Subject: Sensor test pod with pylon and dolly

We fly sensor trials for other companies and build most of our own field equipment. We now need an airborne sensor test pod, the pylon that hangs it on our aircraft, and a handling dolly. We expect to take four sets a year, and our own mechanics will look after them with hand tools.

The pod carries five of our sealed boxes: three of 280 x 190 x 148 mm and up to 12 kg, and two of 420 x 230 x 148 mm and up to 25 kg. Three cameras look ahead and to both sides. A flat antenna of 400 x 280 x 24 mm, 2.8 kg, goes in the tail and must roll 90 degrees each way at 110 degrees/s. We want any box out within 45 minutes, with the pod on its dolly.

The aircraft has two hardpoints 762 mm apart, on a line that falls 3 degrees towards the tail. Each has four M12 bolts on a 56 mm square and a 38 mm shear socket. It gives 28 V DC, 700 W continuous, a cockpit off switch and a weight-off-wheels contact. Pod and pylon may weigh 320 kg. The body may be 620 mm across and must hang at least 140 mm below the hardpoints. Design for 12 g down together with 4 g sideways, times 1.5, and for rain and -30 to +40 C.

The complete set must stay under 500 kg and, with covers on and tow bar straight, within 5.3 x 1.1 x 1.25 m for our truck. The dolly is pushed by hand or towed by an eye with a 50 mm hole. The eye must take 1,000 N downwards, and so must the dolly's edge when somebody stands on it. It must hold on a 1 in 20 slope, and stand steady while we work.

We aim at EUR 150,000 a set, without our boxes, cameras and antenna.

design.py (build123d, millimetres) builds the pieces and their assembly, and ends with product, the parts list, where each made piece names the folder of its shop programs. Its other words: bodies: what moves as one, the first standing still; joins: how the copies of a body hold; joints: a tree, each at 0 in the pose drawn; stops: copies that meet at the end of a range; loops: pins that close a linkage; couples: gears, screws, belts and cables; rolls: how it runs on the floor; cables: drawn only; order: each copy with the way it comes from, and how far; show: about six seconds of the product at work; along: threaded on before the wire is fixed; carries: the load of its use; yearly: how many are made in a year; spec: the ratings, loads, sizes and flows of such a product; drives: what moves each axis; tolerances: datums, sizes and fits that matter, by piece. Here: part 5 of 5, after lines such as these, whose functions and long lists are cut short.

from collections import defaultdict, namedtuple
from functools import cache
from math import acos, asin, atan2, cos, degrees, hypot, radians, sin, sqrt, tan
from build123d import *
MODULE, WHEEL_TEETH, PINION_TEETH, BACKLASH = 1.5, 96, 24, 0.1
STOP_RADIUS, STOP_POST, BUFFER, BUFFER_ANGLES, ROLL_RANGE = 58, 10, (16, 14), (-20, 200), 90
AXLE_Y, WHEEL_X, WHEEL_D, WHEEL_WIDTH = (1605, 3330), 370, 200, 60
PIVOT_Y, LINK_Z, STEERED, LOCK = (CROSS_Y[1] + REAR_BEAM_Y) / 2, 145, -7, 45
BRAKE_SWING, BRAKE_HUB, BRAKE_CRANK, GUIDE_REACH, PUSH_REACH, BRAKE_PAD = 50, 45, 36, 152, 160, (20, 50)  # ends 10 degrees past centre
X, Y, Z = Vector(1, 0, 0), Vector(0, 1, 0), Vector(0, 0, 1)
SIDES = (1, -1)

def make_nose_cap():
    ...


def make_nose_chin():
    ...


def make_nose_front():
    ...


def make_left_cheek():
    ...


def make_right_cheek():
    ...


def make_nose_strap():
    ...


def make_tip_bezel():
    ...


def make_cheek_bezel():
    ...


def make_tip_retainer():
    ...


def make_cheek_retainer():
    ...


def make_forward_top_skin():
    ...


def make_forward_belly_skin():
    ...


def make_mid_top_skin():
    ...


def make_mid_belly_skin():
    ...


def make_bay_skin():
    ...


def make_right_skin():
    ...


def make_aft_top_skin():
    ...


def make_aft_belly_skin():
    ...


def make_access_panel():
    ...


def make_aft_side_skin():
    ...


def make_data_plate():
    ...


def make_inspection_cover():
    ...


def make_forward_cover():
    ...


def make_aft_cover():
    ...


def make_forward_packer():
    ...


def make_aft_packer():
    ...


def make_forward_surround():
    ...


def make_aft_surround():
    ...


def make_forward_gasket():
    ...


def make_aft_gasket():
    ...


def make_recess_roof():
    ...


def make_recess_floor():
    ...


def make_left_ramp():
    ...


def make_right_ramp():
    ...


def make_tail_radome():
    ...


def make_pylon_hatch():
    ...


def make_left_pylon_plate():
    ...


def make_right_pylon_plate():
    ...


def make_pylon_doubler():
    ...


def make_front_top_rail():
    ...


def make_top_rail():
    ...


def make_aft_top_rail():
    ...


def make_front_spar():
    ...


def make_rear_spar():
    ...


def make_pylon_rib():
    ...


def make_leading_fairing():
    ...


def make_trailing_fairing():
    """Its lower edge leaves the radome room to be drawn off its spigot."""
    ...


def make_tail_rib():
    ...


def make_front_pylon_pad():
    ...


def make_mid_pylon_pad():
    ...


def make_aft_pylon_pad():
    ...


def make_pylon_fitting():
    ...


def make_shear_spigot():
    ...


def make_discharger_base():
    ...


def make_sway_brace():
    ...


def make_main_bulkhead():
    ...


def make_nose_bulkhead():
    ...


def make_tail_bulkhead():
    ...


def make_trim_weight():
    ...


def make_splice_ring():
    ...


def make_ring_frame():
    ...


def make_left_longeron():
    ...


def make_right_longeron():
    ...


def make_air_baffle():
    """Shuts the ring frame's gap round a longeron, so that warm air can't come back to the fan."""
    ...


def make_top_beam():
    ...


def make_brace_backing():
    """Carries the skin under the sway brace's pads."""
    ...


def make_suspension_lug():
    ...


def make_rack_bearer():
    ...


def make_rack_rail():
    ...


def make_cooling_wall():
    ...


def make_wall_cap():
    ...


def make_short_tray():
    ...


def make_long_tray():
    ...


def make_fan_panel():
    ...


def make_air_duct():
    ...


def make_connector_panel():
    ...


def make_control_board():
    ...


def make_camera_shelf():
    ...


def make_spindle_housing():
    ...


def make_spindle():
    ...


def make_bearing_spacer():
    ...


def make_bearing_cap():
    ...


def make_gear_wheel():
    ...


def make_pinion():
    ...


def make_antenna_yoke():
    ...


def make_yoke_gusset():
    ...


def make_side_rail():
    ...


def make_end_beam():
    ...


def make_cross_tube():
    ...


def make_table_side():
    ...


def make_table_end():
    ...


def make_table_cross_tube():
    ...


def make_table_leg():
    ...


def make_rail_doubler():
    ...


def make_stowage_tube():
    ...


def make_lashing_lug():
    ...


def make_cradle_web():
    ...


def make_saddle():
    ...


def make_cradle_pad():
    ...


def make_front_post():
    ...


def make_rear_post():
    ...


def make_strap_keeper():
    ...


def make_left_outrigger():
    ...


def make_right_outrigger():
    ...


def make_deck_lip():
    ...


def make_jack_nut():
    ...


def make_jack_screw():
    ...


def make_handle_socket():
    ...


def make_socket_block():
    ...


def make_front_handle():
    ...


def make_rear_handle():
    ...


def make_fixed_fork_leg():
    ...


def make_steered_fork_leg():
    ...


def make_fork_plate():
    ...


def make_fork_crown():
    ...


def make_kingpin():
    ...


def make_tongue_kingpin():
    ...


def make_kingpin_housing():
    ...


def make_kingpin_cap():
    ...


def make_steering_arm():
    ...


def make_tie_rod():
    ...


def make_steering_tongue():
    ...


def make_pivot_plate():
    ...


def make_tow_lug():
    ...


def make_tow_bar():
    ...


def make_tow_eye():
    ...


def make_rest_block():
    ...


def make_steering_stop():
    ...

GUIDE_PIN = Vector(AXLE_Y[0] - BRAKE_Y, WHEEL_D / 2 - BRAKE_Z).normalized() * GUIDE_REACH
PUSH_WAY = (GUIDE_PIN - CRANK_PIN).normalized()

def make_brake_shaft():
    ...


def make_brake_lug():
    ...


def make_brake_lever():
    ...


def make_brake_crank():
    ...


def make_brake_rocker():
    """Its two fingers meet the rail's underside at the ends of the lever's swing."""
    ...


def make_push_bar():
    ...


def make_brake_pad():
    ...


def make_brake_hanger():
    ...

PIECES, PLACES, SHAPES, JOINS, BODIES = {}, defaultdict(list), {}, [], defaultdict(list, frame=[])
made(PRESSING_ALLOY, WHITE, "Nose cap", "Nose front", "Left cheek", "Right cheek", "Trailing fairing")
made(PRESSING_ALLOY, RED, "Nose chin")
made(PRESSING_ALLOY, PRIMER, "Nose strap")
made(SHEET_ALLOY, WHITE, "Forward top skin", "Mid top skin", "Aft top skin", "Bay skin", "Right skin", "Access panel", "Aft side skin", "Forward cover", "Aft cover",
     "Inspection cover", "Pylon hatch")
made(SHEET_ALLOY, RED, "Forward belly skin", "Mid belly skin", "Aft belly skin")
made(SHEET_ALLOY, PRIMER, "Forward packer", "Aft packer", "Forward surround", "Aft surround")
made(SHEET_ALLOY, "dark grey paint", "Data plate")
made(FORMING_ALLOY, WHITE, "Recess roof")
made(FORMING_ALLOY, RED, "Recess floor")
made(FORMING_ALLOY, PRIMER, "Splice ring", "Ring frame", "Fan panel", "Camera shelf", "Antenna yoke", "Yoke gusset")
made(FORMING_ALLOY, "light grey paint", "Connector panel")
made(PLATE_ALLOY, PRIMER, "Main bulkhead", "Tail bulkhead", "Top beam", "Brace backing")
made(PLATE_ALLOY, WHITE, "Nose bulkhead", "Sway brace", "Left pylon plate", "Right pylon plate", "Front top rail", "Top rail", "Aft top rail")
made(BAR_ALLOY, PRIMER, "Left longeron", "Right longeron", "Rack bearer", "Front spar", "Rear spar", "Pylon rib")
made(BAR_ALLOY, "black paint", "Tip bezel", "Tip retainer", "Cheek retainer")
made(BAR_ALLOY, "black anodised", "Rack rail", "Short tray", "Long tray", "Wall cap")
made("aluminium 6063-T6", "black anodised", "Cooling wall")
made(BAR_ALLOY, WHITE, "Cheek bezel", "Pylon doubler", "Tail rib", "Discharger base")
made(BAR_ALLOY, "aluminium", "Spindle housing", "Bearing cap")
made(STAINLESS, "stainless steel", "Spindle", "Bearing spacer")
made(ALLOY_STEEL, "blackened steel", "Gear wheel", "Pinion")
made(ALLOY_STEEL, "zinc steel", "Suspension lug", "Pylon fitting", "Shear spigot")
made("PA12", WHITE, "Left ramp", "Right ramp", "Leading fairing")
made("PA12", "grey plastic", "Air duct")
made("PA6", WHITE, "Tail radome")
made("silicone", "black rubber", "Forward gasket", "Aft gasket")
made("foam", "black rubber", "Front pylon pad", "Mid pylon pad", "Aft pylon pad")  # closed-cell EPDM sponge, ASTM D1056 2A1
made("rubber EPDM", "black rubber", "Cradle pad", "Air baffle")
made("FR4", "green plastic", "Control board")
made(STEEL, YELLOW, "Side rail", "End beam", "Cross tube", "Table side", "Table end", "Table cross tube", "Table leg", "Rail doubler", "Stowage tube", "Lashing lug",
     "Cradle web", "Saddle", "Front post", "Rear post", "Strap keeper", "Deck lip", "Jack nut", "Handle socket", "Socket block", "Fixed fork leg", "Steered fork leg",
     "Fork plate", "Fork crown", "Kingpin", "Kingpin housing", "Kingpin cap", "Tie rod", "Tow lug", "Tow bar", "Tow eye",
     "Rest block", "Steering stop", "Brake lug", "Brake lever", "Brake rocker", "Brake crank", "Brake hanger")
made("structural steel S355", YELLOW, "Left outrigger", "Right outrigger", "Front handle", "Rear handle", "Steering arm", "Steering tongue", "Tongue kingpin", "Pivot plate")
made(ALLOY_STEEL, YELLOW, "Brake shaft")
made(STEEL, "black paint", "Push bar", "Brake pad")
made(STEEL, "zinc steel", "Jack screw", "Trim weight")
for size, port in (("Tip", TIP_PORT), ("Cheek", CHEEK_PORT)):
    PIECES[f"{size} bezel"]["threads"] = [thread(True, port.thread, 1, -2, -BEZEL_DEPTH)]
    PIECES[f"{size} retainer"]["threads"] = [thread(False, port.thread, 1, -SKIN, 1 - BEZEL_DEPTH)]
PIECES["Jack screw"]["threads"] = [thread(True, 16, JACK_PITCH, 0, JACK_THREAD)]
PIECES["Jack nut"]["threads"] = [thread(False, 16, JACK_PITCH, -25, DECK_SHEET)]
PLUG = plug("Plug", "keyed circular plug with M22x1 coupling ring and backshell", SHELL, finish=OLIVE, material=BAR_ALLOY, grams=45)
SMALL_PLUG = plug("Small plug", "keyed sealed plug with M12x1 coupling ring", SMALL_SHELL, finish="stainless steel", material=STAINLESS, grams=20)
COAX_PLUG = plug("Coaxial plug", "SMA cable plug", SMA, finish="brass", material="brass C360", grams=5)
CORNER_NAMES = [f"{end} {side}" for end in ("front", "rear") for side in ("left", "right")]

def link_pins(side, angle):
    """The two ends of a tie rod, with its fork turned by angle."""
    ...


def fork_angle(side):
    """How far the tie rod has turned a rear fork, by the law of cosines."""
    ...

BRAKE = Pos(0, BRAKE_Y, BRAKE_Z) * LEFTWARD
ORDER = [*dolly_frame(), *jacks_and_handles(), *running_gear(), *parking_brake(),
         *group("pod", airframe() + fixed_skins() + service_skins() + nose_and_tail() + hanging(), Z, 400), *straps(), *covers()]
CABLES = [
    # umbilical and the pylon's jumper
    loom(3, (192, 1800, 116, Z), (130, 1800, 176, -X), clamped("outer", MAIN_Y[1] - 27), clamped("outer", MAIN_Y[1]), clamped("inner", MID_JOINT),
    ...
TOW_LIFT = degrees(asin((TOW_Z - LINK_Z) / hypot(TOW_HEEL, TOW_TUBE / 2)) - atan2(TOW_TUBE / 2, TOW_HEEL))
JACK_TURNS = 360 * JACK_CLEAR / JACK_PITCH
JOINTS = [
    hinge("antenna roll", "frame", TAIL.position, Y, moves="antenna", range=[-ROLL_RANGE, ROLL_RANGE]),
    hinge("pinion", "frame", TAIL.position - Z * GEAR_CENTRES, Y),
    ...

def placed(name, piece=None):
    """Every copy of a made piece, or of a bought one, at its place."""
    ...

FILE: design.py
if __name__ == "__main__":
    assembly = Compound(children=[
        *placed("Nose cap", make_nose_cap()),  # Nose cap
        *placed("Nose front", make_nose_front()),  # Nose front
        *placed("Left cheek", make_left_cheek()),  # Left cheek
        *placed("Right cheek", make_right_cheek()),  # Right cheek
        *placed("Trailing fairing", make_trailing_fairing()),  # Trailing fairing
        *placed("Nose chin", make_nose_chin()),  # Nose chin
        *placed("Nose strap", make_nose_strap()),  # Nose strap
        *placed("Forward top skin", make_forward_top_skin()),  # Forward top skin
        *placed("Mid top skin", make_mid_top_skin()),  # Mid top skin
        *placed("Aft top skin", make_aft_top_skin()),  # Aft top skin
        *placed("Bay skin", make_bay_skin()),  # Bay skin
        *placed("Right skin", make_right_skin()),  # Right skin
        *placed("Access panel", make_access_panel()),  # Access panel
        *placed("Aft side skin", make_aft_side_skin()),  # Aft side skin
        *placed("Forward cover", make_forward_cover()),  # Forward cover
        *placed("Aft cover", make_aft_cover()),  # Aft cover
        *placed("Inspection cover", make_inspection_cover()),  # Inspection cover
        *placed("Pylon hatch", make_pylon_hatch()),  # Pylon hatch
        *placed("Forward belly skin", make_forward_belly_skin()),  # Forward belly skin
        *placed("Mid belly skin", make_mid_belly_skin()),  # Mid belly skin
        *placed("Aft belly skin", make_aft_belly_skin()),  # Aft belly skin
        *placed("Forward packer", make_forward_packer()),  # Forward packer
        *placed("Aft packer", make_aft_packer()),  # Aft packer
        *placed("Forward surround", make_forward_surround()),  # Forward surround
        *placed("Aft surround", make_aft_surround()),  # Aft surround
        *placed("Data plate", make_data_plate()),  # Data plate
        *placed("Recess roof", make_recess_roof()),  # Recess roof
        *placed("Recess floor", make_recess_floor()),  # Recess floor
        *placed("Splice ring", make_splice_ring()),  # Splice ring
        *placed("Ring frame", make_ring_frame()),  # Ring frame
        *placed("Fan panel", make_fan_panel()),  # Fan panel
        *placed("Camera shelf", make_camera_shelf()),  # Camera shelf
        *placed("Antenna yoke", make_antenna_yoke()),  # Antenna yoke
        *placed("Yoke gusset", make_yoke_gusset()),  # Yoke gusset
        *placed("Connector panel", make_connector_panel()),  # Connector panel
        *placed("Main bulkhead", make_main_bulkhead()),  # Main bulkhead
        *placed("Tail bulkhead", make_tail_bulkhead()),  # Tail bulkhead
        *placed("Top beam", make_top_beam()),  # Top beam
        *placed("Brace backing", make_brace_backing()),  # Brace backing
        *placed("Nose bulkhead", make_nose_bulkhead()),  # Nose bulkhead
        *placed("Sway brace", make_sway_brace()),  # Sway brace

        *placed("Left pylon plate", make_left_pylon_plate()),  # Left pylon plate
        *placed("Right pylon plate", make_right_pylon_plate()),  # Right pylon plate
        *placed("Front top rail", make_front_top_rail()),  # Front top rail
        *placed("Top rail", make_top_rail()),  # Top rail
        *placed("Aft top rail", make_aft_top_rail()),  # Aft top rail
        *placed("Left longeron", make_left_longeron()),  # Left longeron
        *placed("Right longeron", make_right_longeron()),  # Right longeron
        *placed("Rack bearer", make_rack_bearer()),  # Rack bearer
        *placed("Front spar", make_front_spar()),  # Front spar
        *placed("Rear spar", make_rear_spar()),  # Rear spar
        *placed("Pylon rib", make_pylon_rib()),  # Pylon rib
        *placed("Tip bezel", make_tip_bezel()),  # Tip bezel
        *placed("Tip retainer", make_tip_retainer()),  # Tip retainer
        *placed("Cheek retainer", make_cheek_retainer()),  # Cheek retainer
        *placed("Rack rail", make_rack_rail()),  # Rack rail
        *placed("Short tray", make_short_tray()),  # Short tray
        *placed("Long tray", make_long_tray()),  # Long tray
        *placed("Wall cap", make_wall_cap()),  # Wall cap
        *placed("Cooling wall", make_cooling_wall()),  # Cooling wall
        *placed("Cheek bezel", make_cheek_bezel()),  # Cheek bezel
        *placed("Pylon doubler", make_pylon_doubler()),  # Pylon doubler
        *placed("Tail rib", make_tail_rib()),  # Tail rib
        *placed("Discharger base", make_discharger_base()),  # Discharger base
        *placed("Spindle housing", make_spindle_housing()),  # Spindle housing
        *placed("Bearing cap", make_bearing_cap()),  # Bearing cap
        *placed("Spindle", make_spindle()),  # Spindle
        *placed("Bearing spacer", make_bearing_spacer()),  # Bearing spacer
        *placed("Gear wheel", make_gear_wheel()),  # Gear wheel
        *placed("Pinion", make_pinion()),  # Pinion
        *placed("Suspension lug", make_suspension_lug()),  # Suspension lug
        *placed("Pylon fitting", make_pylon_fitting()),  # Pylon fitting
        *placed("Shear spigot", make_shear_spigot()),  # Shear spigot
        *placed("Left ramp", make_left_ramp()),  # Left ramp
        *placed("Right ramp", make_right_ramp()),  # Right ramp
        *placed("Leading fairing", make_leading_fairing()),  # Leading fairing
        *placed("Air duct", make_air_duct()),  # Air duct
        *placed("Tail radome", make_tail_radome()),  # Tail radome
        *placed("Forward gasket", make_forward_gasket()),  # Forward gasket
        *placed("Aft gasket", make_aft_gasket()),  # Aft gasket
        *placed("Front pylon pad", make_front_pylon_pad()),  # Front pylon pad
        *placed("Mid pylon pad", make_mid_pylon_pad()),  # Mid pylon pad
        *placed("Aft pylon pad", make_aft_pylon_pad()),  # Aft pylon pad
        *placed("Cradle pad", make_cradle_pad()),  # Cradle pad
        *placed("Air baffle", make_air_baffle()),  # Air baffle
        *placed("Control board", make_control_board()),  # Control board
        *placed("Side rail", make_side_rail()),  # Side rail
        *placed("End beam", make_end_beam()),  # End beam
        *placed("Cross tube", make_cross_tube()),  # Cross tube
        *placed("Table side", make_table_side()),  # Table side
        *placed("Table end", make_table_end()),  # Table end
        *placed("Table cross tube", make_table_cross_tube()),  # Table cross tube
        *placed("Table leg", make_table_leg()),  # Table leg
        *placed("Rail doubler", make_rail_doubler()),  # Rail doubler
        *placed("Stowage tube", make_stowage_tube()),  # Stowage tube
        *placed("Lashing lug", make_lashing_lug()),  # Lashing lug
        *placed("Cradle web", make_cradle_web()),  # Cradle web
        *placed("Saddle", make_saddle()),  # Saddle
        *placed("Front post", make_front_post()),  # Front post
        *placed("Rear post", make_rear_post()),  # Rear post
        *placed("Strap keeper", make_strap_keeper()),  # Strap keeper
        *placed("Deck lip", make_deck_lip()),  # Deck lip
        *placed("Jack nut", make_jack_nut()),  # Jack nut
        *placed("Handle socket", make_handle_socket()),  # Handle socket
        *placed("Socket block", make_socket_block()),  # Socket block
        *placed("Fixed fork leg", make_fixed_fork_leg()),  # Fixed fork leg
        *placed("Steered fork leg", make_steered_fork_leg()),  # Steered fork leg
        *placed("Fork plate", make_fork_plate()),  # Fork plate
        *placed("Fork crown", make_fork_crown()),  # Fork crown
        *placed("Kingpin", make_kingpin()),  # Kingpin
        *placed("Kingpin housing", make_kingpin_housing()),  # Kingpin housing
        *placed("Kingpin cap", make_kingpin_cap()),  # Kingpin cap
        *placed("Tie rod", make_tie_rod()),  # Tie rod
        *placed("Tow lug", make_tow_lug()),  # Tow lug
        *placed("Tow bar", make_tow_bar()),  # Tow bar
        *placed("Tow eye", make_tow_eye()),  # Tow eye
        *placed("Rest block", make_rest_block()),  # Rest block
        *placed("Steering stop", make_steering_stop()),  # Steering stop
        *placed("Brake lug", make_brake_lug()),  # Brake lug
        *placed("Brake lever", make_brake_lever()),  # Brake lever
        *placed("Brake rocker", make_brake_rocker()),  # Brake rocker
        *placed("Brake crank", make_brake_crank()),  # Brake crank
        *placed("Brake hanger", make_brake_hanger()),  # Brake hanger
        *placed("Left outrigger", make_left_outrigger()),  # Left outrigger
        *placed("Right outrigger", make_right_outrigger()),  # Right outrigger
        *placed("Front handle", make_front_handle()),  # Front handle
        *placed("Rear handle", make_rear_handle()),  # Rear handle
        *placed("Steering arm", make_steering_arm()),  # Steering arm
        *placed("Steering tongue", make_steering_tongue()),  # Steering tongue
        *placed("Tongue kingpin", make_tongue_kingpin()),  # Tongue kingpin
        *placed("Pivot plate", make_pivot_plate()),  # Pivot plate
        *placed("Brake shaft", make_brake_shaft()),  # Brake shaft
        *placed("Push bar", make_push_bar()),  # Push bar
        *placed("Brake pad", make_brake_pad()),  # Brake pad
        *placed("Jack screw", make_jack_screw()),  # Jack screw
        *placed("Trim weight", make_trim_weight()),  # Trim weight
        *placed("Plug"),  # Plug
        *placed("Small plug"),  # Small plug
        *placed("Coaxial plug"),  # Coaxial plug
        *placed("Handwheel"),  # Handwheel
        *placed("Jack foot"),  # Jack foot
        *placed("Jack foot ball"),  # Jack foot ball
        *placed("Jack locknut"),  # Jack locknut
        *placed("Handle cap"),  # Handle cap
        *placed("Spring pin 5x28"),  # Spring pin 5x28
        *placed("Wheel"),  # Wheel
        *placed("Wheel sleeve"),  # Wheel sleeve
        *placed("Kingpin bush"),  # Kingpin bush
        *placed("Bolt M8x16, thread lock"),  # Bolt M8x16, thread lock
        *placed("Bolt M16x110"),  # Bolt M16x110
        *placed("Locknut M16"),  # Locknut M16
        *placed("Bolt M10x20, thread lock"),  # Bolt M10x20, thread lock
        *placed("Bolt M8x20, thread lock"),  # Bolt M8x20, thread lock
        *placed("Shim"),  # Shim
        *placed("Shoulder screw, thread lock"),  # Shoulder screw, thread lock
        *placed("Tow bolt"),  # Tow bolt
        *placed("Locknut M12"),  # Locknut M12
        *placed("Washer M12"),  # Washer M12
        *placed("Brake knob"),  # Brake knob
        *placed("Brake collar"),  # Brake collar
        *placed("Brake disc spring"),  # Brake disc spring
        *placed("Spring pin 6x45"),  # Spring pin 6x45
        *placed("Sill bush"),  # Sill bush
        *placed("Cap screw M12x60 12.9, thread lock"),  # Cap screw M12x60 12.9, thread lock
        *placed("Cap screw M12x50 12.9, thread lock"),  # Cap screw M12x50 12.9, thread lock
        *placed("Cap screw M6x16, thread lock"),  # Cap screw M6x16, thread lock
        *placed("Loom clamp"),  # Loom clamp
        *placed("Cap screw M5x10, thread lock"),  # Cap screw M5x10, thread lock
        *placed("Standoff"),  # Standoff
        *placed("Branch breaker block"),  # Branch breaker block
        *placed("Breaker nut"),  # Breaker nut
        *placed("Receptacle"),  # Receptacle
        *placed("Receptacle nut"),  # Receptacle nut
        *placed("Cap screw M3x6, thread lock"),  # Cap screw M3x6, thread lock
        *placed("Main contactor"),  # Main contactor
        *placed("Cap screw M4x8, thread lock"),  # Cap screw M4x8, thread lock
        *placed("Data switch"),  # Data switch
        *placed("Cap screw M4x10, thread lock"),  # Cap screw M4x10, thread lock
        *placed("Main breaker"),  # Main breaker
        *placed("Board breaker"),  # Board breaker
        *placed("Earth terminal"),  # Earth terminal
        *placed("Roll motor"),  # Roll motor
        *placed("Roll motor shaft"),  # Roll motor shaft
        *placed("Bearing outer ring"),  # Bearing outer ring
        *placed("Bearing inner ring"),  # Bearing inner ring
        *placed("Preload wave washer"),  # Preload wave washer
        *placed("Spindle locknut"),  # Spindle locknut
        *placed("Stop buffer"),  # Stop buffer
        *placed("Pinion set screw, thread lock"),  # Pinion set screw, thread lock
        *placed("Antenna"),  # Antenna
        *placed("Rotary joint"),  # Rotary joint
        *placed("Rotary joint rotor, thread lock"),  # Rotary joint rotor, thread lock
        *placed("Cap screw M4x12, thread lock"),  # Cap screw M4x12, thread lock
        *placed("Dowel 8x24"),  # Dowel 8x24
        *placed("Dowel 6x20"),  # Dowel 6x20
        *placed("Dowel 10x22"),  # Dowel 10x22
        *placed("Feed bush"),  # Feed bush
        *placed("Cap screw M5x16, thread lock"),  # Cap screw M5x16, thread lock
        *placed("Bolt M10x100"),  # Bolt M10x100
        *placed("Locknut M10"),  # Locknut M10
        *placed("Cap screw M6x30, thread lock"),  # Cap screw M6x30, thread lock
        *placed("Servo drive"),  # Servo drive
        *placed("Duplexer"),  # Duplexer
        *placed("Cap screw M8x25, thread lock"),  # Cap screw M8x25, thread lock
        *placed("Skin nut"),  # Skin nut
        *placed("Fan"),  # Fan
        *placed("Water separator"),  # Water separator
        *placed("Grommet"),  # Grommet
        *placed("Cap screw M4x60, thread lock"),  # Cap screw M4x60, thread lock
        *placed("Locknut M4"),  # Locknut M4
        *placed("Flush rivet 4x4"),  # Flush rivet 4x4
        *placed("Cover nut"),  # Cover nut
        *placed("Flush rivet 4x5"),  # Flush rivet 4x5
        *placed("Nose bush"),  # Nose bush
        *placed("Skin screw M4x8, thread lock"),  # Skin screw M4x8, thread lock
        *placed("Skin screw M4x6, thread lock"),  # Skin screw M4x6, thread lock
        *placed("Flush rivet 4x6"),  # Flush rivet 4x6
        *placed("Blind rivet 4x4"),  # Blind rivet 4x4
        *placed("Isolator"),  # Isolator
        *placed("Thermal cut-out"),  # Thermal cut-out
        *placed("Temperature probe"),  # Temperature probe
        *placed("Converter"),  # Converter
        *placed("Cap screw M6x10, thread lock"),  # Cap screw M6x10, thread lock
        *placed("Recorder"),  # Recorder
        *placed("Receiver"),  # Receiver
        *placed("Processor"),  # Processor
        *placed("Transmitter"),  # Transmitter
        *placed("Cover fastener"),  # Cover fastener
        *placed("Cover fastener ring"),  # Cover fastener ring
        *placed("Cap screw M6x12, thread lock"),  # Cap screw M6x12, thread lock
        *placed("Camera"),  # Camera
        *placed("Flush rivet 4x2"),  # Flush rivet 4x2
        *placed("Tip window seal"),  # Tip window seal
        *placed("Tip window"),  # Tip window
        *placed("Cheek window seal"),  # Cheek window seal
        *placed("Cheek window"),  # Cheek window
        *placed("Radome bed"),  # Radome bed
        *placed("Skin screw M4x12, thread lock"),  # Skin screw M4x12, thread lock
        *placed("Flange receptacle"),  # Flange receptacle
        *placed("Brace screw"),  # Brace screw
        *placed("Brace locknut"),  # Brace locknut
        *placed("Dust cap"),  # Dust cap
        *placed("Discharger stud, thread lock"),  # Discharger stud, thread lock
        *placed("Static discharger"),  # Static discharger
        *placed("Fairing screw"),  # Fairing screw
        *placed("Countersunk screw M5x25, thread lock"),  # Countersunk screw M5x25, thread lock
        *placed("Shear bolt"),  # Shear bolt
        *placed("Washer M16"),  # Washer M16
        *placed("Countersunk screw M5x20, thread lock"),  # Countersunk screw M5x20, thread lock
        *placed("Skin screw M4x10, thread lock"),  # Skin screw M4x10, thread lock
        *placed("Front strap"),  # Front strap
        *placed("Rear strap"),  # Rear strap
        *placed("Undone cover fastener"),  # Undone cover fastener
    ])

product = {
    "name": "Airborne sensor test pod on its handling dolly",
    "yearly": 4,
    "pieces": PIECES,
    "bodies": BODIES,
    "joins": JOINS,
    "joints": JOINTS,
    "stops": [{"joint": "steering", "at": -LOCK - STEERED, "between": ["Steering tongue-1", "Steering stop-1"]},
              {"joint": "steering", "at": LOCK - STEERED, "between": ["Steering tongue-1", "Steering stop-2"]},
              {"joint": "tow bar", "at": 0, "between": ["Tow bar-1", "Rest block-1"]},
              {"joint": "tow bar", "at": TOW_LIFT, "between": ["Tow bar-1", "Steering tongue-1"]},
              *({"joint": "brake", "at": at, "between": ["Brake rocker-1", "Side rail-2"]} for at in (0, BRAKE_SWING))],
    "loops": [*({"between": [f"{corner} tie rod", f"{corner} fork"], "at": list(link_pins(side, fork_angle(side))[1]), "axis": [0, 0, 1]}
                for side, corner in zip(SIDES, CORNER_NAMES[2:])),
              *({"between": [f"{corner} push bar", "frame"], "type": "slot", "at": list((BRAKE * Pos(GUIDE_PIN + Z * side * WHEEL_X)).position),
                 "axis": [1, 0, 0], "along": [0, PUSH_WAY.X, PUSH_WAY.Y]} for side, corner in zip(SIDES, CORNER_NAMES))],
    "couples": [{"follows": "pinion", "drive": "antenna roll", "ratio": -WHEEL_TEETH / PINION_TEETH, "between": ["Pinion-1", "Gear wheel-1"]}],
    # The motor gives 0.32 N m at 3000 rpm and its brake holds 0.4 N m; the gearbox is 40:1 and the spur stage 4:1, at 80% efficiency in all.
    "drives": [{"joint": "antenna roll", "by": ["Roll motor-1", "Roll motor shaft-1"], "rated": 40, "peak": 80, "speed": 110, "brake": True}],
    "cables": CABLES,
    "order": ORDER,
    "rolls": {"along": [0, 1, 0], "wheels": [[f"{corner} wheel", f"Wheel-{k}"] for k, corner in enumerate(CORNER_NAMES, 1)]},
    # A mechanic on an outrigger, and what 12 g adds to the weight of the two heaviest boxes.
    "carries": [{"on": ["Left outrigger-1"], "newtons": 1000}, {"on": ["Transmitter-1", "Processor-1"], "newtons": 5300}],
    "show": [{"move": {"forward cover": 400, "aft cover": 400, "antenna roll": ROLL_RANGE}, "seconds": 1.5},
             {"move": {"antenna roll": -ROLL_RANGE, "tow bar": 20, "steering": LOCK - STEERED}, "seconds": 2},
             {"move": {"antenna roll": 0, "steering": -STEERED}, "seconds": 1},
             {"move": {"roll": 600}, "seconds": 1.5},
             {"move": {"tow bar": 0, "brake": BRAKE_SWING, **{f"{corner} jack": JACK_TURNS for corner in CORNER_NAMES}}, "seconds": 1.5}],
    # The shear bolts' holes are reamed through both plates and what lies between them.
    "tolerances": {"together": [[f"{side} pylon plate", piece] for side in ("Left", "Right") for piece in ("Pylon fitting", "Sway brace", "Suspension lug")]},
    "spec": {"grams": 405000, "volts": 28, "watts": 700, "loads": [{"on": "Tow eye-1", "newtons": 1000, "way": [0, 0, -1]}]},
}
